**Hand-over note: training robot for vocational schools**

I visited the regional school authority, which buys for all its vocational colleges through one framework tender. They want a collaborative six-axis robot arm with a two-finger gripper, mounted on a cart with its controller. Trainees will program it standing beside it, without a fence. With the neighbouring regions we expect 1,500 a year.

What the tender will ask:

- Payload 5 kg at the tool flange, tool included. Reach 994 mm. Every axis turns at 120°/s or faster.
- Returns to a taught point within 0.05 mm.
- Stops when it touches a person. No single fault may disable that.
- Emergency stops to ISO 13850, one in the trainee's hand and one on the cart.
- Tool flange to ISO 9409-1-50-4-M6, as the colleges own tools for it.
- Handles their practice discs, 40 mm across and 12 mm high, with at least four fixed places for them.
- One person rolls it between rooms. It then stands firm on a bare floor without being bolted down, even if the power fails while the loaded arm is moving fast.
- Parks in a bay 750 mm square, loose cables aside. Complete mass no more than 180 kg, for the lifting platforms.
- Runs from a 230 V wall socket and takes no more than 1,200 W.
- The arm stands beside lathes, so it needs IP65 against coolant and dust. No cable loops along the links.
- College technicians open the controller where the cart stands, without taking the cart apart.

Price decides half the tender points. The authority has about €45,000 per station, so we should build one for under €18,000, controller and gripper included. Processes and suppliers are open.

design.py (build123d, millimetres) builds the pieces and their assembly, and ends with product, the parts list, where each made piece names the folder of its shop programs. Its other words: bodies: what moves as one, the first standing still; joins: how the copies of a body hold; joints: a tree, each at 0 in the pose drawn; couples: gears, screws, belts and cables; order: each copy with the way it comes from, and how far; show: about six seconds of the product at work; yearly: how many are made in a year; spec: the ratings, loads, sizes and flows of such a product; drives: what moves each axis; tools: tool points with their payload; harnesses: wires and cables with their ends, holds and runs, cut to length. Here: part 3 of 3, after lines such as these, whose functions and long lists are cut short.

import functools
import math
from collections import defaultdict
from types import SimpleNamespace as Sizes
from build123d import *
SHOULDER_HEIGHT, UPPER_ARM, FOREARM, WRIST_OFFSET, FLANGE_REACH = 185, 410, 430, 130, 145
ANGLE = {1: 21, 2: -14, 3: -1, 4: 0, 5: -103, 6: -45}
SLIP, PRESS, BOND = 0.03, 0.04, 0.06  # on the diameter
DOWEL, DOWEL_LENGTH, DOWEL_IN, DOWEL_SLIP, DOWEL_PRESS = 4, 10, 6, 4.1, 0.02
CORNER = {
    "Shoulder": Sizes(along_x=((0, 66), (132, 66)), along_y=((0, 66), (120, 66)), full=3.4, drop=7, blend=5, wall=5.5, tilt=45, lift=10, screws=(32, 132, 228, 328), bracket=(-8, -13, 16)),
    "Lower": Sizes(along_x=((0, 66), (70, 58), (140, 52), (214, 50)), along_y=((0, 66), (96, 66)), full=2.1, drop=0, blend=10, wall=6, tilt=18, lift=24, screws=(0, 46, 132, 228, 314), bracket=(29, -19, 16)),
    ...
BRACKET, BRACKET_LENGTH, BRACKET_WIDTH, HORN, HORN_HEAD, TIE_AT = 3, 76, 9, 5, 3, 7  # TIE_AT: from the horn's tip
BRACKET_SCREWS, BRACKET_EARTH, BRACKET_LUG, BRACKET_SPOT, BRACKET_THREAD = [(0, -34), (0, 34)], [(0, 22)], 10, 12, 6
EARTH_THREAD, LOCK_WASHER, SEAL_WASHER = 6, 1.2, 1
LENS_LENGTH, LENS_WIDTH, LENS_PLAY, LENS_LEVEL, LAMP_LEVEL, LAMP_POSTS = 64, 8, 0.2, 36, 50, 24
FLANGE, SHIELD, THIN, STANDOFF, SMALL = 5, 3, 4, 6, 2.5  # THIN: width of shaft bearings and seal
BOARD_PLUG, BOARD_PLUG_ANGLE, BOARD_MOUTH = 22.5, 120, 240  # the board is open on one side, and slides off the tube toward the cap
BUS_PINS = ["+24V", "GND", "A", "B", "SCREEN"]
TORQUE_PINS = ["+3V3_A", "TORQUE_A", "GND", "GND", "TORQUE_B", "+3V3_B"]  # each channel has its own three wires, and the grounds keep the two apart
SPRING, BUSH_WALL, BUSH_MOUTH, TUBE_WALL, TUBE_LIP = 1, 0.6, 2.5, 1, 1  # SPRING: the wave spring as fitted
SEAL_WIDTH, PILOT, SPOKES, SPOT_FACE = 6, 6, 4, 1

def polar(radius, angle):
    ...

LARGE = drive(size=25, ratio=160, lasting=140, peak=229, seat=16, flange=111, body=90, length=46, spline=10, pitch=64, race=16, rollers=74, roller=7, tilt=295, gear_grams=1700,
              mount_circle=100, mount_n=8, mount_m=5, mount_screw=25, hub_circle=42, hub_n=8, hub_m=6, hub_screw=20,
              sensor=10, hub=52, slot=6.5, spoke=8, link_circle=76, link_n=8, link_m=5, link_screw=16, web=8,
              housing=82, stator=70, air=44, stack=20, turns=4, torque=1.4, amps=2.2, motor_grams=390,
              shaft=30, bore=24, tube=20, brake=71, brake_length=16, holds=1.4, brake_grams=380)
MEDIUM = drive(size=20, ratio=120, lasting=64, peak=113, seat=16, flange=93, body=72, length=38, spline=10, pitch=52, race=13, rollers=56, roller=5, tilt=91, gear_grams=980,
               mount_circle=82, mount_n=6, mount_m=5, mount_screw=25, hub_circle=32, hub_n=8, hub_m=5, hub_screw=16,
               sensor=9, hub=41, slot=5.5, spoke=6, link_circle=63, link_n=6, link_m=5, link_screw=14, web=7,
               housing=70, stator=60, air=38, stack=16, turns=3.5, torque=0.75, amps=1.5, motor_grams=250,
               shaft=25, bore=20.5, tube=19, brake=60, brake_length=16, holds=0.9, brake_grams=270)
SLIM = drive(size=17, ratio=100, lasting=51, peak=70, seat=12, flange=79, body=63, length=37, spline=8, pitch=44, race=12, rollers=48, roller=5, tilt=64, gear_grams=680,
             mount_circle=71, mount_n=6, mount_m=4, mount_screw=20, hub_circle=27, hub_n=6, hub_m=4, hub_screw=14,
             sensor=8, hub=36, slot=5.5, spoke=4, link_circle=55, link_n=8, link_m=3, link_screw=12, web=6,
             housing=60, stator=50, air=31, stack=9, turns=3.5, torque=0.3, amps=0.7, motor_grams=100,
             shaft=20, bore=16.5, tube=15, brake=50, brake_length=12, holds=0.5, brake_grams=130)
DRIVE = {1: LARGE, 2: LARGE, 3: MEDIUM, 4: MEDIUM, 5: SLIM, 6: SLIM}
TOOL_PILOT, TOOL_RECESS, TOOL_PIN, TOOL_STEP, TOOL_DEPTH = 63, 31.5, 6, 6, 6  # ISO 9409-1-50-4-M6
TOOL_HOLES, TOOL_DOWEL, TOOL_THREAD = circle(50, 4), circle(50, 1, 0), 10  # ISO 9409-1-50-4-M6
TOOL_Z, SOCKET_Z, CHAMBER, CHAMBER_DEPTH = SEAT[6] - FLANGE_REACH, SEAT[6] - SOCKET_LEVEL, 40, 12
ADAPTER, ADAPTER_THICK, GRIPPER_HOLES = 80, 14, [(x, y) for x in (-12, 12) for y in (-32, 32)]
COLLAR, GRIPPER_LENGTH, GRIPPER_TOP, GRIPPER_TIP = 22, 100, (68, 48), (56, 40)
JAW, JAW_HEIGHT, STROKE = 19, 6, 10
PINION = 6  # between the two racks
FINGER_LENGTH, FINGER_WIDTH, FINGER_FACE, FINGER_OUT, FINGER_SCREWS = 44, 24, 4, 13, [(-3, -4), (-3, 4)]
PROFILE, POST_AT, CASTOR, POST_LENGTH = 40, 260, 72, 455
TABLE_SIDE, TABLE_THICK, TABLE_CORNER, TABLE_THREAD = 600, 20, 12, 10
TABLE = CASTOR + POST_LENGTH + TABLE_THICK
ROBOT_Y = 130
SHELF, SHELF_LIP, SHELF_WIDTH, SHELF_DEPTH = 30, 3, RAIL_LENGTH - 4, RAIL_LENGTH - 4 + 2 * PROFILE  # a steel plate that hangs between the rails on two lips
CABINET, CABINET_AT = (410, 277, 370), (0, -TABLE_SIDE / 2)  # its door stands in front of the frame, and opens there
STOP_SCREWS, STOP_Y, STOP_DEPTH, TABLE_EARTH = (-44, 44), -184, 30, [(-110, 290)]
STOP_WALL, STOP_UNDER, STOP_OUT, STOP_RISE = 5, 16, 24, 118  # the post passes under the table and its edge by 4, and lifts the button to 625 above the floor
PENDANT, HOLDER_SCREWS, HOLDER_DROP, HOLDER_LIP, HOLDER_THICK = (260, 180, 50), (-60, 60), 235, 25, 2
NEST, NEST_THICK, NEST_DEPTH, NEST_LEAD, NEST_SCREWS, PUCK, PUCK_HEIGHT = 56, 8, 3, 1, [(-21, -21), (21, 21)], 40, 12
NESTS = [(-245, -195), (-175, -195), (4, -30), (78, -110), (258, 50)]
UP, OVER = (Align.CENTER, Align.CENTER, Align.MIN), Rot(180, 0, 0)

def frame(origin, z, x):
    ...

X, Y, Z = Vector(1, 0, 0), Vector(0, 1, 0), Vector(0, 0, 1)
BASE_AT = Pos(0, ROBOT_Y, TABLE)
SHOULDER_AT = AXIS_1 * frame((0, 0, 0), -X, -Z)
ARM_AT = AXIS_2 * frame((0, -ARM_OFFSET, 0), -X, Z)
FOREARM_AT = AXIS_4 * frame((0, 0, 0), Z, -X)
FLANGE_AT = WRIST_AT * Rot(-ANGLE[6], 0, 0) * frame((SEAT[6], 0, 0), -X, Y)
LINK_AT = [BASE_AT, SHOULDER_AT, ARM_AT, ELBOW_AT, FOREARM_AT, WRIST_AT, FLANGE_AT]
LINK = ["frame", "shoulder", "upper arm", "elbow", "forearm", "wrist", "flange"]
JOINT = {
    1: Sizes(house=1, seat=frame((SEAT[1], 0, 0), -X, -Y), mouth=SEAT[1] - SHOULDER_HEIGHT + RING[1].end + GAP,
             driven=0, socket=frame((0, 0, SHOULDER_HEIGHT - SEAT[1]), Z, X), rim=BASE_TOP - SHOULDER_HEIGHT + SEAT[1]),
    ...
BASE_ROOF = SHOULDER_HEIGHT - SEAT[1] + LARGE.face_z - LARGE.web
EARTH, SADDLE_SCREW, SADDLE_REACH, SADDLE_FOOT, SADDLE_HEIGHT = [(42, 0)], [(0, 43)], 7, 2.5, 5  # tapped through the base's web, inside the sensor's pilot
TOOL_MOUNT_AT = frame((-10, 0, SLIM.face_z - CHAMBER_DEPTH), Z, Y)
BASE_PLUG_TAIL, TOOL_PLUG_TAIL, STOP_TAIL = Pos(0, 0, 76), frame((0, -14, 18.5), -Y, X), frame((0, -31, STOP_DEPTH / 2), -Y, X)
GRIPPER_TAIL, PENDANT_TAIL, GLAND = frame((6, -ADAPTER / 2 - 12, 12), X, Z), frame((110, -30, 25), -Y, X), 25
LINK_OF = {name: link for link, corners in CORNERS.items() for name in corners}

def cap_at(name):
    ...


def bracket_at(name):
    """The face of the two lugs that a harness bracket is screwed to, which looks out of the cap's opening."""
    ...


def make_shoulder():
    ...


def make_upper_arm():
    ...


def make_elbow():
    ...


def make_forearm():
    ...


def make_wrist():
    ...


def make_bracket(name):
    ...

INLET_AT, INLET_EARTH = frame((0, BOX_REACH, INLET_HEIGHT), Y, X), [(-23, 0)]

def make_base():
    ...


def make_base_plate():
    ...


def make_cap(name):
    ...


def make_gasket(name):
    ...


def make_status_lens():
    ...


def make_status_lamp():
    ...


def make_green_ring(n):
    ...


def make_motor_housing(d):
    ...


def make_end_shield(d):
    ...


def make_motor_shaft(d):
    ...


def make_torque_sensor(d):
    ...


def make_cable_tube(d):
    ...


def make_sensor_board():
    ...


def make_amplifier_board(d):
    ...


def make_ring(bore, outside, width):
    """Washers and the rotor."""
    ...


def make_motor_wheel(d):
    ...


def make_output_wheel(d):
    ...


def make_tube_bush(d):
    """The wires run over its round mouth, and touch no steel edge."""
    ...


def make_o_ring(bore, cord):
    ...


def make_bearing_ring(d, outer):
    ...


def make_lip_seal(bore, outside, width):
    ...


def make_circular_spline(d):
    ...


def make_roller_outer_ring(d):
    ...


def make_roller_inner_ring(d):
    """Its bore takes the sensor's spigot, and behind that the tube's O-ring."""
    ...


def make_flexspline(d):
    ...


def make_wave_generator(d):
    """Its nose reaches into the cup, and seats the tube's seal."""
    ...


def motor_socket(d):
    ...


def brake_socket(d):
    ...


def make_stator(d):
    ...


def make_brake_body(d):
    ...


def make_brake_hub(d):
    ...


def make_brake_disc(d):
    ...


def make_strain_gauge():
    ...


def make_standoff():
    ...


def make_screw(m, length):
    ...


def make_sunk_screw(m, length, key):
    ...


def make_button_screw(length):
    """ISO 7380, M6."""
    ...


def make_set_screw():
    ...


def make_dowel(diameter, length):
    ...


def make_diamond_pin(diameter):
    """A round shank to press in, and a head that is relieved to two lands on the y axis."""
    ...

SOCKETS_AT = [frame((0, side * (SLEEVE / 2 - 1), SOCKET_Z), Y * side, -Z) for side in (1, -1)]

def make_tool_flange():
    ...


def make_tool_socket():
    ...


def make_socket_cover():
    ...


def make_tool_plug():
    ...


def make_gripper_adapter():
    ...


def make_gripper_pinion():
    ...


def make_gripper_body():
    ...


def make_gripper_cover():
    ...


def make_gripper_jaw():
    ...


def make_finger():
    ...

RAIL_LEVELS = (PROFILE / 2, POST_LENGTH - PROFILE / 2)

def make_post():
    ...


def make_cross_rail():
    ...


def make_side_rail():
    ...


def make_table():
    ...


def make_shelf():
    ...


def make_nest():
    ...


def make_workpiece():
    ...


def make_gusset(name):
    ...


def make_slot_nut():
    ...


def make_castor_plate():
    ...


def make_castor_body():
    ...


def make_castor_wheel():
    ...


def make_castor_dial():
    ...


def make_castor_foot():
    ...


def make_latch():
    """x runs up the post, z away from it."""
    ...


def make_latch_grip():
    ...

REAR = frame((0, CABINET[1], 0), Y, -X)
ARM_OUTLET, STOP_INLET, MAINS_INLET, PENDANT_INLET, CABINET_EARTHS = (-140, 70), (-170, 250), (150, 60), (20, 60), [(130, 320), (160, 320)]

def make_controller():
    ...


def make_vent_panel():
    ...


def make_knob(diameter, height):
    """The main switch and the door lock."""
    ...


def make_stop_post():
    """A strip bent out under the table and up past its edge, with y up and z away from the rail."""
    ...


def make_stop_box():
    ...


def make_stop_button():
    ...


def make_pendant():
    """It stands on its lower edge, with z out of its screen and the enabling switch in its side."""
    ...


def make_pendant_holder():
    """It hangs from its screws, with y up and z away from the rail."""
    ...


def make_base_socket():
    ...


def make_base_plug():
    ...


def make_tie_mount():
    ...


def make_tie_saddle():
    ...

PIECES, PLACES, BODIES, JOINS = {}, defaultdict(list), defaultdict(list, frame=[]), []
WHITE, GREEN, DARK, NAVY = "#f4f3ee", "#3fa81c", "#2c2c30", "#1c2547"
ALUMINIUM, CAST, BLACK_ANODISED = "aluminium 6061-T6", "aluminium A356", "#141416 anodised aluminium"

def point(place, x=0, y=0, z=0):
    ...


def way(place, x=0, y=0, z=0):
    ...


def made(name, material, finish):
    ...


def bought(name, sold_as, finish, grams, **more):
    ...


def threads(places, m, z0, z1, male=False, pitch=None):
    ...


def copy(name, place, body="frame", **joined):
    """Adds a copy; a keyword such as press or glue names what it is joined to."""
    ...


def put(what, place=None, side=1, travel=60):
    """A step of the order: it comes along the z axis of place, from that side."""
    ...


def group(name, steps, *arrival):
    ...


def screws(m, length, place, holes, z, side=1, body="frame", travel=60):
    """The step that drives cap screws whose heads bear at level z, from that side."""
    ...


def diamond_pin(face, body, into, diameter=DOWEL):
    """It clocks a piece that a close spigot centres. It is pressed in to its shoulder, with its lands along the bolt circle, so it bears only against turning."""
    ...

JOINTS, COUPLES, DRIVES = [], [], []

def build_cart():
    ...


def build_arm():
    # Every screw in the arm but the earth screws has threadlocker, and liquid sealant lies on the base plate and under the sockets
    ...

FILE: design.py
def build_gripper():
    unit, at = "two-finger servo gripper 24 V 0.3 A, 140 N, with motor, pinion and a rack on each jaw", GRIPPER_AT
    adapter = copy(made("Gripper adapter", ALUMINIUM, f"{NAVY} anodised aluminium"), ADAPTER_AT, "flange")
    pin = diamond_pin(ADAPTER_AT * Pos(*TOOL_DOWEL[0]) * OVER, "flange", adapter, TOOL_PIN)
    body = copy(bought("Gripper body", unit, f"{NAVY} plastic", 560, material="aluminium"), at, "flange")
    covers = [copy(bought("Gripper cover", unit, "white plastic", 8, material="PA6"), at * Rot(0, 0, a), "flange") for a in (0, 180)]
    jaw = bought("Gripper jaw", unit, "steel", 25, material="steel", threads=threads(FINGER_SCREWS, 3, JAW_HEIGHT, JAW_HEIGHT - 8))
    jaws, fingers = [], []
    for name, angle in (("grip", 0), ("second jaw", 180)):
        place = at * Rot(0, 0, angle) * Pos(JAW, 0, GRIPPER_LENGTH)
        jaws.append(copy(jaw, place, name))
        tip = place * Pos(0, 0, JAW_HEIGHT)
        fingers += [put(copy(made("Finger", ALUMINIUM, "aluminium"), tip, name), tip), screws(3, 12, tip, FINGER_SCREWS, 6, 1, name)]
        JOINTS.append({"name": name, "type": "slide", "on": "flange", "moves": name, "at": point(place), "axis": way(place, x=-1), "range": [0, STROKE]})
    pinion = copy(bought("Gripper pinion", unit, "steel", 3, material="steel"), at * Pos(0, 0, GRIPPER_LENGTH), "pinion")
    JOINTS.append({"name": "pinion", "type": "hinge", "on": "flange", "moves": "pinion", "at": point(at, z=GRIPPER_LENGTH - 18), "axis": way(at, z=1)})
    COUPLES.append({"follows": "pinion", "drive": "grip", "ratio": math.degrees(2 / PINION), "between": [pinion, jaws[0]], "unit": True})
    COUPLES.append({"follows": "second jaw", "drive": "pinion", "ratio": math.radians(PINION / 2), "between": [jaws[1], pinion], "unit": True})
    DRIVES.append({"joint": "grip", "by": [body, pinion], "rated": 140, "peak": 140, "speed": 50})
    socket, spare = (FLANGE_AT * place for place in SOCKETS_AT)
    cover = bought("Socket cover", "M8 sealing cover for an unused socket", "black plastic", 0.6, material="PA6", threads=threads([(0, 0)], 8, 5, 12, False, 1))
    return [*group("adapter", [put(adapter), put(pin, at, -1, 20)], at), screws(6, 16, ADAPTER_AT, TOOL_HOLES, ADAPTER_THICK - 6.5, 1, "flange"),
            put([body, *covers, pinion, *jaws], at), screws(4, 14, at, GRIPPER_HOLES, 6, 1, "flange", 130), *fingers,
            put(copy(bought("Tool plug", "M8 angled plug, 4 pins 30 V 3 A", "black plastic", 8, material="PA6", threads=threads([(0, 0)], 8, 5, 12, False, 1)), socket, "flange"), socket, 1, 20),
            put(copy(cover, spare, "flange"), spare, 1, 20)]


BRACKETS, BRACKETS_AT, WIRED_AFTER = {}, {name: LINK_AT[link] * bracket_at(name) for name, link in LINK_OF.items()}, []
SADDLE_AT = BASE_AT * Pos(*SADDLE_SCREW[0], BASE_ROOF) * OVER
EARTH_STUDS = [BASE_AT * frame((*EARTH[0], BASE_ROOF), -Z, Y), *(at * Pos(*BRACKET_EARTH[0], BRACKET) for name, at in BRACKETS_AT.items() if name != "Upper")]
CABINET_PLACE = Pos(*CABINET_AT, CASTOR + PROFILE + SHELF_LIP)

BONDS = {"Base": (BASE_AT * INLET_AT * Pos(*INLET_EARTH[0]), CABINET_PLACE * REAR * Pos(*CABINET_EARTHS[1])),
         "Table": (Pos(*TABLE_EARTH[0], TABLE - TABLE_THICK) * OVER, CABINET_PLACE * REAR * Pos(*CABINET_EARTHS[0]))}
STOP_POST_AT = frame((POST_AT + PROFILE / 2, STOP_Y, CASTOR + RAIL_LEVELS[1]), X, Y)  # at the front corner
STOP_AT = STOP_POST_AT * Pos(0, STOP_RISE, STOP_OUT + STOP_WALL)
HOLDER_AT = frame((0, POST_AT + PROFILE / 2, CASTOR + RAIL_LEVELS[1]), Y, -X)
PENDANT_AT = HOLDER_AT * Pos(0, -HOLDER_DROP, HOLDER_THICK)
ADAPTER_AT = FLANGE_AT * Pos(0, 0, TOOL_Z) * Rot(180, 0, 0)
GRIPPER_AT = ADAPTER_AT * Pos(0, 0, ADAPTER_THICK)
ORDER = build_cart() + build_arm() + build_gripper()

# ================================================================ Wiring
# Insert 17-35 has nine columns of size 22D contacts, which take AWG22 to 28. The motors' phases fill one side. The row next to them (19 to 26)
# has only the two earths and sealing plugs, and every line of 24 V lies beyond it, the data pairs furthest
INLET_PINS = [(1.98 * (column - 4), 2.39 * ((count - 1) / 2 - k)) for column, count in enumerate((3, 6, 7, 8, 7, 8, 7, 6, 3)) for k in range(count)]
INLET_ZONES = {"power": range(1, 19), "PE": (20, 23), "signal": range(27, 50), "TOOL_SCREEN": (50,), "TOOL_A": (51,), "TOOL_B": (52,), "A": (53,), "B": (54,), "SCREEN": (55,)}
FLEX = "PTFE flex 600 V"  # every wire in the arm is insulated for the motors' voltage
PHASE_WIRE = {25: "AWG24", 20: "AWG26", 17: "AWG28"}
PHASES = {"U": "red", "V": "white", "W": "black"}
BOARD_COLOURS = {"+24V": "red", "+3V3_A": "orange", "+3V3_B": "brown", "GND": "black", "TORQUE_A": "green", "TORQUE_B": "white"}
TOOL_PINS = [("TOOL_24V", "TOOL_A", "TOOL_0V", "TOOL_B", "TOOL_SCREEN"), ("IO_24V", "TOOL_IN", "IO_0V", "TOOL_OUT")]  # the screen ends on the socket's shell
M8_COLOURS = ("brown", "white", "blue", "black")  # IEC 61076-2-104
# Free lengths: from tie to tie through each joint, and of its torque lead through the joint and on to the board.
FREE = {1: (197, 187, 39), 2: (194, 165, 19), 3: (254, 149, 19), 4: (430, 182, 39), 5: (166, 150, 22), 6: (145, 152, 42)}
# Branches: the free length from the tie, then where the fitter leads it, measured from the bracket.
BRANCH = {"lamp": [135, (1, 8, -4), (10, 13, -1), (14, 8, 16), (10, -30, 24), (8, -26, 42), (8, -6, 42)],
          "motor1": [65], "brake1": [70], "in1": [66, (20, 12, -2), (16, 22, 12), (26, 13, 16)], "out1": [38],
          "motor2": [55], "brake2": [55], "in2": [78, (24, -8, 4), (14, -11, 20), (-6, -11, 18)], "out2": [54],
          "motor3": [55], "brake3": [66, (-4, 10, -4), (-14, 22, 10)], "in3": [63], "out3": [58, (22, -12, -2), (12, -24, 6)],
          "motor4": [55], "brake4": [60], "in4": [37], "out4": [55],
          "motor5": [48, (-4, -10, 8), (-7, -22, 1)], "brake5": [66, (0, -8, 8), (10, -16, 5), (6, -18, -6)], "in5": [72, (-4, 8, 12), (8, 18, 18), (14, 12, 2)], "out5": [72],
          "motor6": [45], "brake6": [50], "in6": [37], "tool1": [50, (26, -12, 3)], "tool2": [34, (21, -7, 2)]}
PAIRS, PAIR_AT = {"power": ("Micro-Fit 2x7", -40), "signal": ("Micro-Fit 2x11", 37)}, (90, -4)
NECK_TIE, TIES_APART = 4, 5  # the shoulder's horn has two ties, so that J1's twist ends before the branches leave
LEAD_TIE = {1: 12, 2: 11, 3: 11, 4: 15, 5: 11, 6: 11}  # from the middle of the bracket
LEAD_SIDE = {1: (120, 125), 5: (165, 0), 6: (165, 0)}  # bearing and turn of the torque leads that would cross the bundle in a tube's mouth
TIED_AT = {1: "Shoulder", 2: "Shoulder", 3: "Elbow", 4: "Elbow", 5: "Forearm", 6: "Wrist"}


def end(on, by, place, **more):
    """A plug or lead that leaves along the z axis of place, with its pins along x."""
    return {"on": on, "by": by, "at": point(place), "out": way(place, z=1), "row": way(place, x=1), **more}


def tie(name, bundle, side=-1, from_tip=TIE_AT):
    """The bundle lies along a bracket's horn, under it or (side 1) on it."""
    at = BRACKETS_AT[name]
    return {"tie": BRACKETS[name], "at": point(at, CORNER[name].bracket[2] - from_tip, 0, (BRACKET + side * (BRACKET + bundle)) / 2), "along": way(at, x=1)}


def mouths(n, aside=0, bearing=BOARD_PLUG_ANGLE, turn=0):
    """The two mouths of a joint's tube, from the output to the motor end; a lead may turn round the axis between them."""
    d = DRIVE[n]
    return [point(JOINT[n].fixed, *polar(aside, angle), z) for angle, z in ((bearing - turn, d.face_z - BUSH_MOUTH), (bearing, d.end_z + BUSH_MOUTH))]


def branch(hold, plug):
    free, *points = BRANCH[plug]
    return [hold, free, *(point(BRACKETS_AT[hold], *at) for at in points), plug]


def through(n, *aside):
    return [FREE[n][0], *mouths(n, *aside)[::1 if JOINT[n].house == n else -1]]


def arm_harnesses():
    """Fine single wires in a loose braid, which twist in the joints' tubes: 2700 degrees a metre at most (J3), of the 3000 to 4400 that they bear. Each half is made and tested on the bench,
    and threaded from the upper arm's lower cap, behind which the two are plugged together; every plug but the base socket passes the tubes."""
    inlet, lamp = BASE_AT * INLET_AT * Pos(0, 0, -10) * OVER, SHOULDER_AT * cap_at("Shoulder") * Pos(0, 0, LAMP_LEVEL - 7) * OVER
    low, high = ({"name": name, "after": WIRED_AFTER[-1], "ends": {}, "wires": []} for name in ("Column", "Outer arm"))
    low["holds"] = {"Base": {"tie": "Tie saddle-1", "at": point(SADDLE_AT, 0, SADDLE_REACH, SADDLE_HEIGHT + 4), "along": [0, 1, 0]},
                    "neck": tie("Shoulder", 10, from_tip=NECK_TIE), "Shoulder": tie("Shoulder", 10, from_tip=NECK_TIE + TIES_APART), "Lower": tie("Lower", 7)}
    high["holds"] = {"fork": {"at": point(ARM_AT, PAIR_AT[0] + 75, -8), "along": way(ARM_AT, x=1)},
                     "Upper": tie("Upper", 7), "Elbow": tie("Elbow", 7), "Forearm": tie("Forearm", 6, 1), "Wrist": tie("Wrist", 5.5)}
    low["ends"]["inlet"] = end("Base socket-1", "ferrule", inlet, pins={}, fitted_in_place=True)
    low["ends"]["lamp"] = end("Status lamp-1", "JST PH 3", lamp)
    low["runs"] = [["inlet", 110, "Base"], {"via": ["Base", *through(1), "neck", TIES_APART, "Shoulder", *through(2), "Lower"], "cover": "braid"}, branch("Shoulder", "lamp")]
    down = [point(FOREARM_AT, *at) for at in ((200, -4), (90, -24))] + [point(BRACKETS_AT["Forearm"], *at) for at in ((30, 0, -6), (20, 0, 5))]
    high["runs"] = [{"via": ["fork", 186, "Upper", *through(3), "Elbow", *through(4), *down, "Forearm", *through(5), "Wrist"], "cover": "braid"}]
    for name, (housing, side) in PAIRS.items():
        for half, mate, out, hold, free in ((low, high, -X, "Lower", 76), (high, low, X, "fork", 90)):
            half["ends"][name] = end("Upper arm-1", housing, ARM_AT * frame((*PAIR_AT, side), out, Y), mates=f"{mate['name']}.{name}")
            half["runs"].append([hold, free, name])
    last, crossing, vacant = {}, {name: [] for name in PAIRS}, {zone: iter(numbers) for zone, numbers in INLET_ZONES.items()}

    def spans(half, line, to, pair, onward=None):
        """A line goes on from where it last was: at first the next free pin of its zone in the base's socket, and on its way up the next of a plug pair."""
        if line not in last:
            pin = next(vacant.get(line[0], vacant[pair]))
            low["ends"]["inlet"]["pins"][str(pin)] = point(inlet, *INLET_PINS[pin - 1])
            last[line] = f"inlet.{pin}"
        below = []
        if half is high and line not in crossing[pair]:
            crossing[pair].append(line)
            below = spans(low, line, f"{pair}.{len(crossing[pair])}", pair)
        start, last[line] = last[line], onward or to
        return [*below, (half, start, to)]

    def feed(half, net, to, size, colour, amps, pair="signal", onward=None, twin=0):
        for part, start, stop in spans(half, (net, twin), to, pair, onward):
            part["wires"].append([net, start, stop, f"{size} {FLEX} {colour}", amps])

    def screened(half, plug, nets, onward=None):
        """Two wires twisted with a drain wire, without a jacket; nets gives the pin of each."""
        # From tie to tie they lie in a wide screening sleeve. It is held and soldered to the drain wire at one end only, so the joint doesn't twist it; it isn't drawn
        for (net, pin), colour in zip(nets.items(), ("yellow", "violet", "grey")):
            feed(half, net, f"{plug}.{pin}", "AWG28 twisted", colour, 0.02, onward=f"{onward}.{pin}")

    for link, (stud, hold) in enumerate(zip(EARTH_STUDS, ("Base", "Shoulder", "Lower", "Elbow", "Forearm", "Wrist"))):
        half, lug, splice = low if link < 3 else high, f"earth{link}", f"splice{link}"
        joint = stud * frame((20, -8, 7), Y, X) if link else BASE_AT * frame((24, 44, 13), X - Y, Z)
        half["ends"][lug] = end(BRACKETS.get(hold, "Base-1"), "ring M4", stud * frame((0, 0, 0), X, Z))
        half["ends"][splice] = {"by": "splice", "body": LINK[link], "at": point(joint), "along": way(joint, z=1)}
        half["runs"].append([hold, 36, splice, 18, lug] if link else [hold, 40, point(BASE_AT, 6, 52, 13), splice, 50, lug])
        half["wires"].append(["PE", f"{splice}.1", f"{lug}.1", f"AWG20 {FLEX} green-yellow"])
        for twin in (0, 1):
            feed(half, "PE", f"{splice}.1", "AWG22", "green-yellow", 0, "power", twin=twin)
    for n, j in JOINT.items():
        d, half, near, behind = DRIVE[n], low if n < 3 else high, TIED_AT[n], len(JOINT) + 1 - n
        motor, brake, bus, onward = (f"{unit}{n}" for unit in ("motor", "brake", "in", "out"))
        plugs = {motor: end(j.stator, "Micro-Fit 2x2", j.fixed * frame(motor_socket(d), Z, Y)), brake: end(j.brake, "JST PH 2", j.fixed * frame(brake_socket(d), Z, Y)),
                 bus: {"board": j.board, "ref": "J1"}, **({onward: {"board": j.board, "ref": "J2"}} if behind > 1 else {})}
        for name, plug in plugs.items():
            half["ends"][name] = {**plug, "keyed": f"sleeve marked {name}"}
            half["runs"].append(branch(near, name))
        for pin, (phase, colour) in enumerate(PHASES.items(), 1):
            feed(half, f"{phase}{n}", f"{motor}.{pin}", PHASE_WIRE[d.size], colour, d.amps, "power")
        half["wires"].append(["PE", f"splice{j.house}.1", f"{motor}.4", f"{PHASE_WIRE[d.size]} {FLEX} green-yellow"])
        for pin, (net, colour) in enumerate((("24V", "brown"), ("0V", "blue")), 1):
            feed(half, f"BRAKE{n}_{net}", f"{brake}.{pin}", "AWG28", colour, 0.2)
        for pin, net in enumerate(BUS_PINS[:2], 1):
            feed(half, net, f"{bus}.{pin}", "AWG28", BOARD_COLOURS[net], 0.05 * behind, onward=f"{onward}.{pin}")
        screened(half, bus, {net: pin for pin, net in enumerate(BUS_PINS[2:], 3)}, onward)
    for pin, (net, colour) in enumerate((("LAMP_RED", "red"), ("LAMP_GREEN", "green"), ("LAMP_0V", "blue")), 1):
        feed(low, net, f"lamp.{pin}", "AWG28", colour, 0.02)
    for k, nets in enumerate(TOOL_PINS, 1):
        high["ends"][f"tool{k}"] = tool_pair(k, f"Tool lead {k}", 1)
        high["runs"].append(branch("Wrist", f"tool{k}"))
        for pin, (net, colour) in enumerate(zip(nets, M8_COLOURS), 1):
            if pin % 2 or k == 2:
                feed(high, net, f"tool{k}.{pin}", "AWG28", colour, 0.6 if pin % 2 else 0.05)
    screened(high, "tool1", {"TOOL_A": 2, "TOOL_B": 4, "TOOL_SCREEN": 5})
    return low, high


def tool_pair(k, mate, side):
    """The plugs at which the flange's leads part from the arm's harness, on the wrist's bracket."""
    return end(BRACKETS["Wrist"], f"PicoBlade {len(TOOL_PINS[k - 1])}", BRACKETS_AT["Wrist"] * frame((0, 11 * k - 35, BRACKET + 2), X * side, Y), mates=f"{mate}.tool{k}")


def tool_lead(k):
    """A socket's own leads get their plug and are tied in the open flange, after the socket is screwed in. They go up the last tube as the flange is put on."""
    side, socket, plug, at = 3 - 2 * k, f"Tool socket-{k}", f"tool{k}", BRACKETS_AT["Wrist"]
    place = FLANGE_AT * SOCKETS_AT[k - 1]
    return {"name": f"Tool lead {k}", "after": WIRED_AFTER[-1],
            "ends": {plug: {**tool_pair(k, "Outer arm", -1), "fitted_in_place": True}, "socket": end(socket, "lead", place * Pos(0, 0, -5) * OVER, pitch=1, after=socket)},
            "holds": {"flange": {"tie": "Tie mount-1", "at": point(FLANGE_AT * TOOL_MOUNT_AT, 1.1 * side, 0, 4.7), "along": way(FLANGE_AT, x=-1), "after": "Tool socket-2"},
                      "Wrist": {**tie("Wrist", 0), "at": point(at, CORNER["Wrist"].bracket[2] - TIE_AT, 1.1 * side, BRACKET + 1.2)}},
            "runs": [{"via": [plug, 78 - 16 * k, point(at, 5 * k - 27, 6 * k - 18, 8), "Wrist", *through(6, 2.5, 15 + 45 * side), "flange",
                              50, point(FLANGE_AT, -16, 8 * side, SOCKET_Z), point(place, z=-24), "socket"], "cover": "twisted"}],
            "wires": [[net, f"{plug}.{pin}", f"socket.{pin}", f"AWG28 {FLEX} {colour}", 0.6 if pin in (1, 3) else 0.05]
                      for pin, (net, colour) in enumerate(zip(TOOL_PINS[k - 1], (*M8_COLOURS, "grey")), 1)]}


def torque_lead(n):
    """It belongs to its drive: from the amplifier, where silicone holds it, up the tube to the sensor board."""
    d, j, at = DRIVE[n], JOINT[n], BRACKETS_AT[TIED_AT[n]]
    edge, side, _ = (math.copysign(1, v) for v in point(at.inverse() * j.fixed, *polar(BOARD_PLUG, BOARD_PLUG_ANGLE)))
    face = j.output * Pos(0, 0, d.face_z) * OVER * Rot(0, 0, 360 / d.hub_n)
    return {"name": f"J{n} torque lead", "after": WIRED_AFTER[-1],
            "ends": {"amplifier": {"board": j.amplifier, "ref": "J1", "after": j.amplifier}, "board": {"board": j.board, "ref": "J3", "keyed": f"sleeve marked J{n}"}},
            "holds": {"hub": {"by": "glue", "on": j.sensor, "at": point(face, d.hub_circle / 2 - 1, 0, 1.6), "along": way(face, x=-1), "after": j.amplifier},
                      "bar": {"tie": BRACKETS[TIED_AT[n]], "at": point(at, edge * (BRACKET_WIDTH / 2 + 1), LEAD_TIE[n] * side, BRACKET / 2), "along": way(at, y=side)}},
            "runs": [{"via": ["amplifier", 12, "hub", FREE[n][1], *mouths(n, d.tube_bore / 2 - 2, *LEAD_SIDE.get(n, ())), "bar", FREE[n][2], "board"], "cover": "twisted"}],
            "wires": [[net, f"amplifier.{pin}", f"board.{pin}", f"AWG30 {FLEX} {BOARD_COLOURS[net]}", 0.01] for pin, net in enumerate(TORQUE_PINS, 1)]}


def cable(name, kind, diameter, first, second, run, **load):
    return {"name": name, "ends": {"a": first, "b": second}, "runs": [["a", *run, "b"]], "cables": [{"kind": kind, "d": diameter, "from": "a", "to": "b", **load}]}


def bond(name, *run):
    """An earth lead from the controller's back."""
    near, far = BONDS[name]
    return {"name": f"{name} earth lead", "runs": [["a", *run, "b"]], "wires": [["PE", "a.1", "b.1", "2.5 mm2 flex green-yellow"]],
            "ends": {"a": end(f"{name}-1", "ring M4", near * frame((0, 0, 0), -X, Z)), "b": end("Controller-1", "ring M4", far * frame((0, 0, 0), -Y, Z))}, "after": "@arm"}


def cabinet_gland(at):
    return end("Controller-1", "lead", CABINET_PLACE * REAR * Pos(*at, GLAND))


def cores(nets, colours, amps):
    return [[net, str(pin), str(pin), colour, amps] for pin, (net, colour) in enumerate(zip(nets, colours), 1)]


# Every rail comes from the controller, which takes 230 V, 5.2 A through the mains cord and its breaker, and feeds its own fan.
#   Motors: 200 V from the six-axis amplifier, 2.2 A (J1, J2), 1.5 A (J3, J4), 0.7 A (J5, J6), 2.8, 2.4 and 2.0 A at peak torque. Three wires to each stator.
#   Earth: two wires side by side from splice to splice, 0.05 ohm to the wrist, with a branch to each casting and stator. Base and table have their own leads.
#   Brakes: 24 V, 0.2 A from six outputs. A pair to each brake, so that one axis can be freed alone.
#   Encoders: 24 V, 0.3 A and a screened RS-485 pair at 8 Mbit/s, looped from board to board and terminated on the last.
#   Torque: two channels in each joint, each with its own 3.3 V, 9 mA, bridge, amplifier, encoder, processor and line driver. Each sends its own counted and
#     checksummed frames. The controller compares the two, and stops the arm if they differ, if one is out of range or if one stays away.
#   Status lamp: 24 V, 0.02 A from two outputs.
#   Tool: 24 V, 0.6 A at each socket; the first has screened RS-485 for the gripper's own driver, the second an input and an output.
# All of these go by the connection cable and the arm's harness. The pendant takes 24 V, 0.5 A by its own cable. The two contacts of its stop button,
# of its enabling switch and of the cart's stop button go to the stop circuit (24 V, 0.1 A): the motors stop the arm, then the amplifier is cut and the brakes fall.
HARNESSES = [
    *arm_harnesses(), tool_lead(1), tool_lead(2), *map(torque_lead, JOINT),
    bond("Base", 630, [-90, 250, 568], [-175, 320, 548], [-185, 315, 470], [-175, 85, 440]), bond("Table", 410, [-150, 292, 505], [-155, 260, 455], [-140, 85, 420]),
    cable("Connection cable", "ready-made screened robot connection cable black", 14, end("Base socket-1", "M23", BASE_AT * INLET_AT * BASE_PLUG_TAIL, drawn="Base plug-1"), cabinet_gland(ARM_OUTLET),
          [1560, [40, 400, 553], [170, 430, 495], [330, 380, 420], [440, 320, 240], [420, 320, 50], [300, 350, 25], [165, 335, 150], [142, 180, 184]], amps=8),
    cable("Gripper cable", "4x0.14 cable black", 3.6, end("Tool socket-1", "M8 4", FLANGE_AT * SOCKETS_AT[0] * TOOL_PLUG_TAIL, drawn="Tool plug-1"),
          end("Gripper body-1", "lead", GRIPPER_AT * GRIPPER_TAIL), [85], cores=cores(TOOL_PINS[0], M8_COLOURS, 0.3)),
    cable("Pendant cable", "ready-made pendant cable black", 7, end("Pendant-1", "lead", PENDANT_AT * PENDANT_TAIL), cabinet_gland(PENDANT_INLET),
          [2570, [-110, 340, 80], [-120, 480, 4], [-40, 720, 4], [130, 640, 4], [120, 420, 4], [-40, 440, 11], [-60, 620, 11], [70, 640, 18], [60, 450, 60], [0, 300, 160]], amps=0.5),
    cable("Stop cable", "4x0.5 cable black", 5.7, end("Stop box-1", "lead", STOP_AT * STOP_TAIL), cabinet_gland(STOP_INLET),
          [630, [316, -184, 476], [280, -170, 410], [230, -80, 375], [245, 50, 365], [205, 90, 365]], cores=cores(("STOP_11", "STOP_12", "STOP_21", "STOP_22"), M8_COLOURS, 0.1)),
    # The cord goes on to a wall plug
    cable("Mains cord", "3x1.5 mains cable black", 8, cabinet_gland(MAINS_INLET), {"by": "open", "at": [-380, 200, 4], "out": [1, 0, 0]},
          [1790, [-148, 220, 160], [-120, 330, 110], [0, 380, 45], [150, 250, 12], [120, -60, 4], [-120, -100, 4], [-200, 120, 4]], cores=cores(("L", "N", "PE"), ("brown", "blue", "green-yellow"), 5.2)),
]


# ================================================================ At work: a disc is gripped, shown round and taken to an empty nest
def pose(*angles):
    return {f"J{n}": round(angle - ANGLE[n], 3) for n, angle in enumerate(angles, 1)}


def over(nest, height):
    """The pose that hangs the finger tips plumb over a nest."""
    x, y = NESTS[nest][0], NESTS[nest][1] - ROBOT_Y
    reach = math.sqrt(x * x + y * y - WRIST_OFFSET ** 2)
    rise = NEST_THICK + height + FINGER_LENGTH + JAW_HEIGHT + GRIPPER_LENGTH + ADAPTER_THICK + FLANGE_REACH - SHOULDER_HEIGHT
    span, slope = math.hypot(reach, rise), math.atan2(rise, reach)
    swing = 90 + math.degrees(math.atan2(y, x) + math.atan2(WRIST_OFFSET, reach))
    lean = 90 - math.degrees(slope + math.acos((UPPER_ARM ** 2 + span ** 2 - FOREARM ** 2) / (2 * UPPER_ARM * span)))
    pitch = math.degrees(slope - math.acos((FOREARM ** 2 + span ** 2 - UPPER_ARM ** 2) / (2 * FOREARM * span)))
    return pose(swing, lean, pitch + lean, 0, -90 - pitch, -swing)


SHOW = [{"move": move, "seconds": seconds} for move, seconds in (
    (over(0, 80), 1), (over(0, 1.5), 0.4), ({"grip": JAW + FINGER_FACE - PUCK / 2}, 0.2), (over(0, 80), 0.4),
    (pose(85, -5, 15, 80, -50, -215), 1.5), (over(3, 80), 1.3), (over(3, 1.5), 0.4), ({"grip": 0}, 0.2), (pose(*ANGLE.values()), 0.9))]


def copies(name, piece):
    return [place * piece for place in PLACES[name]]


if __name__ == "__main__":
    assembly = Compound(children=[
        *copies("Post", make_post()),  # Post
        *copies("Cross rail", make_cross_rail()),  # Cross rail
        *copies("Side rail", make_side_rail()),  # Side rail
        *copies("Gusset", make_gusset("Gusset")),  # Gusset
        *copies("Front gusset", make_gusset("Front gusset")),  # Front gusset
        *copies("Slot nut", make_slot_nut()),  # Slot nut
        *copies("Latch", make_latch()),  # Latch
        *copies("Latch grip", make_latch_grip()),  # Latch grip
        *copies("Stop post", make_stop_post()),  # Stop post
        *copies("Stop box", make_stop_box()),  # Stop box
        *copies("Stop button", make_stop_button()),  # Stop button
        *copies("Pendant holder", make_pendant_holder()),  # Pendant holder
        *copies("Pendant", make_pendant()),  # Pendant
        *copies("Pendant button", make_stop_button()),  # Pendant button
        *copies("Castor plate", make_castor_plate()),  # Castor plate
        *copies("Castor body", make_castor_body()),  # Castor body
        *copies("Castor dial", make_castor_dial()),  # Castor dial
        *copies("Castor foot", make_castor_foot()),  # Castor foot
        *copies("Castor wheel", make_castor_wheel()),  # Castor wheel
        *copies("Shelf", make_shelf()),  # Shelf
        *copies("Controller", make_controller()),  # Controller
        *copies("Vent panel", make_vent_panel()),  # Vent panel
        *copies("Main switch", make_knob(44, 24)),  # Main switch
        *copies("Door lock", make_knob(22, 10)),  # Door lock
        *copies("Table", make_table()),  # Table
        *copies("Table screw", make_sunk_screw(8, 30, 5)),  # Table screw
        *copies("Plate screw", make_sunk_screw(3, 8, 2)),  # Plate screw
        *copies("Rail screw", make_button_screw(10)),  # Rail screw
        *copies("Set screw", make_set_screw()),  # Set screw
        *copies("Nest", make_nest()),  # Nest
        *copies("Workpiece", make_workpiece()),  # Workpiece
        *copies("Base", make_base()),  # Base
        *copies("Shoulder", make_shoulder()),  # Shoulder
        *copies("Upper arm", make_upper_arm()),  # Upper arm
        *copies("Elbow", make_elbow()),  # Elbow
        *copies("Forearm", make_forearm()),  # Forearm
        *copies("Wrist", make_wrist()),  # Wrist
        *copies("Tool flange", make_tool_flange()),  # Tool flange
        *copies("Motor housing 25", make_motor_housing(LARGE)),  # Motor housing 25
        *copies("End shield 25", make_end_shield(LARGE)),  # End shield 25
        *copies("Motor shaft 25", make_motor_shaft(LARGE)),  # Motor shaft 25
        *copies("Torque sensor 25", make_torque_sensor(LARGE)),  # Torque sensor 25
        *copies("Cable tube 25", make_cable_tube(LARGE)),  # Cable tube 25
        *copies("Stator 25", make_stator(LARGE)),  # Stator 25
        *copies("Rotor 25", make_ring(LARGE.shaft + 2 + BOND, LARGE.air - 1, LARGE.stack)),  # Rotor 25
        *copies("Shaft seal 25", make_lip_seal(LARGE.shaft, LARGE.bearing, THIN)),  # Shaft seal 25
        *copies("Tube seal 25", make_lip_seal(LARGE.track, LARGE.tube_seal, THIN)),  # Tube seal 25
        *copies("O-ring 25", make_o_ring(*LARGE.pilot_ring)),  # O-ring 25
        *copies("Face O-ring 25", make_o_ring(*LARGE.face_ring)),  # Face O-ring 25
        *copies("Tube O-ring 25", make_o_ring(*LARGE.tube_ring)),  # Tube O-ring 25
        *copies("Wave spring 25", make_ring(LARGE.bearing - 3, LARGE.bearing - 0.3, SPRING)),  # Wave spring 25
        *copies("Brake body 25", make_brake_body(LARGE)),  # Brake body 25
        *copies("Brake disc 25", make_brake_disc(LARGE)),  # Brake disc 25
        *copies("Brake hub 25", make_brake_hub(LARGE)),  # Brake hub 25
        *copies("Motor code wheel 25", make_motor_wheel(LARGE)),  # Motor code wheel 25
        *copies("Output code wheel 25", make_output_wheel(LARGE)),  # Output code wheel 25
        *copies("Tube bush 25", make_tube_bush(LARGE)),  # Tube bush 25
        *copies("Amplifier board 25", make_amplifier_board(LARGE)),  # Amplifier board 25
        *copies("Sensor board", make_sensor_board()),  # Sensor board
        *copies("Wave generator 25", make_wave_generator(LARGE)),  # Wave generator 25
        *copies("Flexspline 25", make_flexspline(LARGE)),  # Flexspline 25
        *copies("Circular spline 25", make_circular_spline(LARGE)),  # Circular spline 25
        *copies("Roller outer ring 25", make_roller_outer_ring(LARGE)),  # Roller outer ring 25
        *copies("Roller inner ring 25", make_roller_inner_ring(LARGE)),  # Roller inner ring 25
        *copies("Strain gauge", make_strain_gauge()),  # Strain gauge
        *copies("Bearing inner ring 25", make_bearing_ring(LARGE, False)),  # Bearing inner ring 25
        *copies("Bearing outer ring 25", make_bearing_ring(LARGE, True)),  # Bearing outer ring 25
        *copies("Standoff", make_standoff()),  # Standoff
        *copies("Motor housing 20", make_motor_housing(MEDIUM)),  # Motor housing 20
        *copies("End shield 20", make_end_shield(MEDIUM)),  # End shield 20
        *copies("Motor shaft 20", make_motor_shaft(MEDIUM)),  # Motor shaft 20
        *copies("Torque sensor 20", make_torque_sensor(MEDIUM)),  # Torque sensor 20
        *copies("Cable tube 20", make_cable_tube(MEDIUM)),  # Cable tube 20
        *copies("Stator 20", make_stator(MEDIUM)),  # Stator 20
        *copies("Rotor 20", make_ring(MEDIUM.shaft + 2 + BOND, MEDIUM.air - 1, MEDIUM.stack)),  # Rotor 20
        *copies("Shaft seal 20", make_lip_seal(MEDIUM.shaft, MEDIUM.bearing, THIN)),  # Shaft seal 20
        *copies("Tube seal 20", make_lip_seal(MEDIUM.track, MEDIUM.tube_seal, THIN)),  # Tube seal 20
        *copies("O-ring 20", make_o_ring(*MEDIUM.pilot_ring)),  # O-ring 20
        *copies("Face O-ring 20", make_o_ring(*MEDIUM.face_ring)),  # Face O-ring 20
        *copies("Tube O-ring 20", make_o_ring(*MEDIUM.tube_ring)),  # Tube O-ring 20
        *copies("Wave spring 20", make_ring(MEDIUM.bearing - 3, MEDIUM.bearing - 0.3, SPRING)),  # Wave spring 20
        *copies("Brake body 20", make_brake_body(MEDIUM)),  # Brake body 20
        *copies("Brake disc 20", make_brake_disc(MEDIUM)),  # Brake disc 20
        *copies("Brake hub 20", make_brake_hub(MEDIUM)),  # Brake hub 20
        *copies("Motor code wheel 20", make_motor_wheel(MEDIUM)),  # Motor code wheel 20
        *copies("Output code wheel 20", make_output_wheel(MEDIUM)),  # Output code wheel 20
        *copies("Tube bush 20", make_tube_bush(MEDIUM)),  # Tube bush 20
        *copies("Amplifier board 20", make_amplifier_board(MEDIUM)),  # Amplifier board 20
        *copies("Wave generator 20", make_wave_generator(MEDIUM)),  # Wave generator 20
        *copies("Flexspline 20", make_flexspline(MEDIUM)),  # Flexspline 20
        *copies("Circular spline 20", make_circular_spline(MEDIUM)),  # Circular spline 20
        *copies("Roller outer ring 20", make_roller_outer_ring(MEDIUM)),  # Roller outer ring 20
        *copies("Roller inner ring 20", make_roller_inner_ring(MEDIUM)),  # Roller inner ring 20
        *copies("Bearing inner ring 20", make_bearing_ring(MEDIUM, False)),  # Bearing inner ring 20
        *copies("Bearing outer ring 20", make_bearing_ring(MEDIUM, True)),  # Bearing outer ring 20
        *copies("Motor housing 17", make_motor_housing(SLIM)),  # Motor housing 17
        *copies("End shield 17", make_end_shield(SLIM)),  # End shield 17
        *copies("Motor shaft 17", make_motor_shaft(SLIM)),  # Motor shaft 17
        *copies("Torque sensor 17", make_torque_sensor(SLIM)),  # Torque sensor 17
        *copies("Cable tube 17", make_cable_tube(SLIM)),  # Cable tube 17
        *copies("Stator 17", make_stator(SLIM)),  # Stator 17
        *copies("Rotor 17", make_ring(SLIM.shaft + 2 + BOND, SLIM.air - 1, SLIM.stack)),  # Rotor 17
        *copies("Shaft seal 17", make_lip_seal(SLIM.shaft, SLIM.bearing, THIN)),  # Shaft seal 17
        *copies("Tube seal 17", make_lip_seal(SLIM.track, SLIM.tube_seal, THIN)),  # Tube seal 17
        *copies("O-ring 17", make_o_ring(*SLIM.pilot_ring)),  # O-ring 17
        *copies("Face O-ring 17", make_o_ring(*SLIM.face_ring)),  # Face O-ring 17
        *copies("Tube O-ring 17", make_o_ring(*SLIM.tube_ring)),  # Tube O-ring 17
        *copies("Wave spring 17", make_ring(SLIM.bearing - 3, SLIM.bearing - 0.3, SPRING)),  # Wave spring 17
        *copies("Brake body 17", make_brake_body(SLIM)),  # Brake body 17
        *copies("Brake disc 17", make_brake_disc(SLIM)),  # Brake disc 17
        *copies("Brake hub 17", make_brake_hub(SLIM)),  # Brake hub 17
        *copies("Motor code wheel 17", make_motor_wheel(SLIM)),  # Motor code wheel 17
        *copies("Output code wheel 17", make_output_wheel(SLIM)),  # Output code wheel 17
        *copies("Tube bush 17", make_tube_bush(SLIM)),  # Tube bush 17
        *copies("Amplifier board 17", make_amplifier_board(SLIM)),  # Amplifier board 17
        *copies("Wave generator 17", make_wave_generator(SLIM)),  # Wave generator 17
        *copies("Flexspline 17", make_flexspline(SLIM)),  # Flexspline 17
        *copies("Circular spline 17", make_circular_spline(SLIM)),  # Circular spline 17
        *copies("Roller outer ring 17", make_roller_outer_ring(SLIM)),  # Roller outer ring 17
        *copies("Roller inner ring 17", make_roller_inner_ring(SLIM)),  # Roller inner ring 17
        *copies("Bearing inner ring 17", make_bearing_ring(SLIM, False)),  # Bearing inner ring 17
        *copies("Bearing outer ring 17", make_bearing_ring(SLIM, True)),  # Bearing outer ring 17
        *copies("Joint seal 25", make_lip_seal(LARGE.body, LARGE.seal, SEAL_WIDTH)),  # Joint seal 25
        *copies("Base ring", make_green_ring(1)),  # Base ring
        *copies("Tie mount", make_tie_mount()),  # Tie mount
        *copies("Tie saddle", make_tie_saddle()),  # Tie saddle
        *copies("Harness bracket", make_bracket("Shoulder")),  # Harness bracket
        *copies("Long bracket", make_bracket("Upper")),  # Long bracket
        *copies("Joint seal 20", make_lip_seal(MEDIUM.body, MEDIUM.seal, SEAL_WIDTH)),  # Joint seal 20
        *copies("Elbow ring", make_green_ring(4)),  # Elbow ring
        *copies("Joint seal 17", make_lip_seal(SLIM.body, SLIM.seal, SEAL_WIDTH)),  # Joint seal 17
        *copies("Wrist ring", make_green_ring(6)),  # Wrist ring
        *copies("Tool socket", make_tool_socket()),  # Tool socket
        *copies("Bonded seal", make_ring(3.1, 5.7, SEAL_WASHER)),  # Bonded seal
        *copies("Base socket", make_base_socket()),  # Base socket
        *copies("Earth lock washer", make_ring(4.3, 8, LOCK_WASHER)),  # Earth lock washer
        *copies("Shoulder gasket", make_gasket("Shoulder")),  # Shoulder gasket
        *copies("Shoulder cap", make_cap("Shoulder")),  # Shoulder cap
        *copies("Status lens", make_status_lens()),  # Status lens
        *copies("Status lamp", make_status_lamp()),  # Status lamp
        *copies("Lower arm gasket", make_gasket("Lower")),  # Lower arm gasket
        *copies("Lower arm cap", make_cap("Lower")),  # Lower arm cap
        *copies("Upper arm gasket", make_gasket("Upper")),  # Upper arm gasket
        *copies("Upper arm cap", make_cap("Upper")),  # Upper arm cap
        *copies("Elbow gasket", make_gasket("Elbow")),  # Elbow gasket
        *copies("Elbow cap", make_cap("Elbow")),  # Elbow cap
        *copies("Forearm gasket", make_gasket("Forearm")),  # Forearm gasket
        *copies("Forearm cap", make_cap("Forearm")),  # Forearm cap
        *copies("Wrist gasket", make_gasket("Wrist")),  # Wrist gasket

        *copies("Wrist cap", make_cap("Wrist")),  # Wrist cap
        *copies("Base plate", make_base_plate()),  # Base plate
        *copies("Base plug", make_base_plug()),  # Base plug
        *copies("Gripper adapter", make_gripper_adapter()),  # Gripper adapter
        *copies("Gripper body", make_gripper_body()),  # Gripper body
        *copies("Gripper cover", make_gripper_cover()),  # Gripper cover
        *copies("Gripper jaw", make_gripper_jaw()),  # Gripper jaw
        *copies("Finger", make_finger()),  # Finger
        *copies("Gripper pinion", make_gripper_pinion()),  # Gripper pinion
        *copies("Tool plug", make_tool_plug()),  # Tool plug
        *copies("Socket cover", make_socket_cover()),  # Socket cover
        *copies("Diamond pin 4", make_diamond_pin(DOWEL)),  # Diamond pin 4
        *copies("Diamond pin 6", make_diamond_pin(TOOL_PIN)),  # Diamond pin 6
        *copies("Dowel 4x10", make_dowel(4, 10)),  # Dowel 4x10
        *copies("Dowel 6x20", make_dowel(6, 20)),  # Dowel 6x20
        *copies("Screw M2.5x5", make_screw(2.5, 5)),  # Screw M2.5x5
        *copies("Screw M2.5x8", make_screw(2.5, 8)),  # Screw M2.5x8
        *copies("Screw M2.5x16", make_screw(2.5, 16)),  # Screw M2.5x16
        *copies("Screw M2.5x20", make_screw(2.5, 20)),  # Screw M2.5x20
        *copies("Screw M3x8", make_screw(3, 8)),  # Screw M3x8
        *copies("Screw M3x10", make_screw(3, 10)),  # Screw M3x10
        *copies("Screw M3x12", make_screw(3, 12)),  # Screw M3x12
        *copies("Screw M3x14", make_screw(3, 14)),  # Screw M3x14
        *copies("Screw M4x6", make_screw(4, 6)),  # Screw M4x6
        *copies("Screw M4x12", make_screw(4, 12)),  # Screw M4x12
        *copies("Screw M4x14", make_screw(4, 14)),  # Screw M4x14
        *copies("Screw M4x20", make_screw(4, 20)),  # Screw M4x20
        *copies("Screw M5x14", make_screw(5, 14)),  # Screw M5x14
        *copies("Screw M5x16", make_screw(5, 16)),  # Screw M5x16
        *copies("Screw M5x25", make_screw(5, 25)),  # Screw M5x25
        *copies("Screw M6x12", make_screw(6, 12)),  # Screw M6x12
        *copies("Screw M6x16", make_screw(6, 16)),  # Screw M6x16
        *copies("Screw M6x20", make_screw(6, 20)),  # Screw M6x20
        *copies("Screw M6x40", make_screw(6, 40)),  # Screw M6x40
        *copies("Screw M8x20", make_screw(8, 20)),  # Screw M8x20
        *copies("Screw M8x45", make_screw(8, 45)),  # Screw M8x45
    ])

product = {
    "name": "Collaborative robot arm on a training cart",
    "yearly": 1500,
    "pieces": PIECES,
    "bodies": dict(BODIES),
    "joins": JOINS,
    "joints": JOINTS,
    "couples": COUPLES,
    "drives": DRIVES,
    "tools": [{"on": "Tool flange-1", "at": point(ADAPTER_AT), "payload_kg": 5}],
    "harnesses": HARNESSES,
    "order": ORDER,
    "show": SHOW,
    "spec": {"grams": 174000, "volts": 230, "watts": 1200, "mates": [["Tool flange-1", "PCD 50"]]},
}
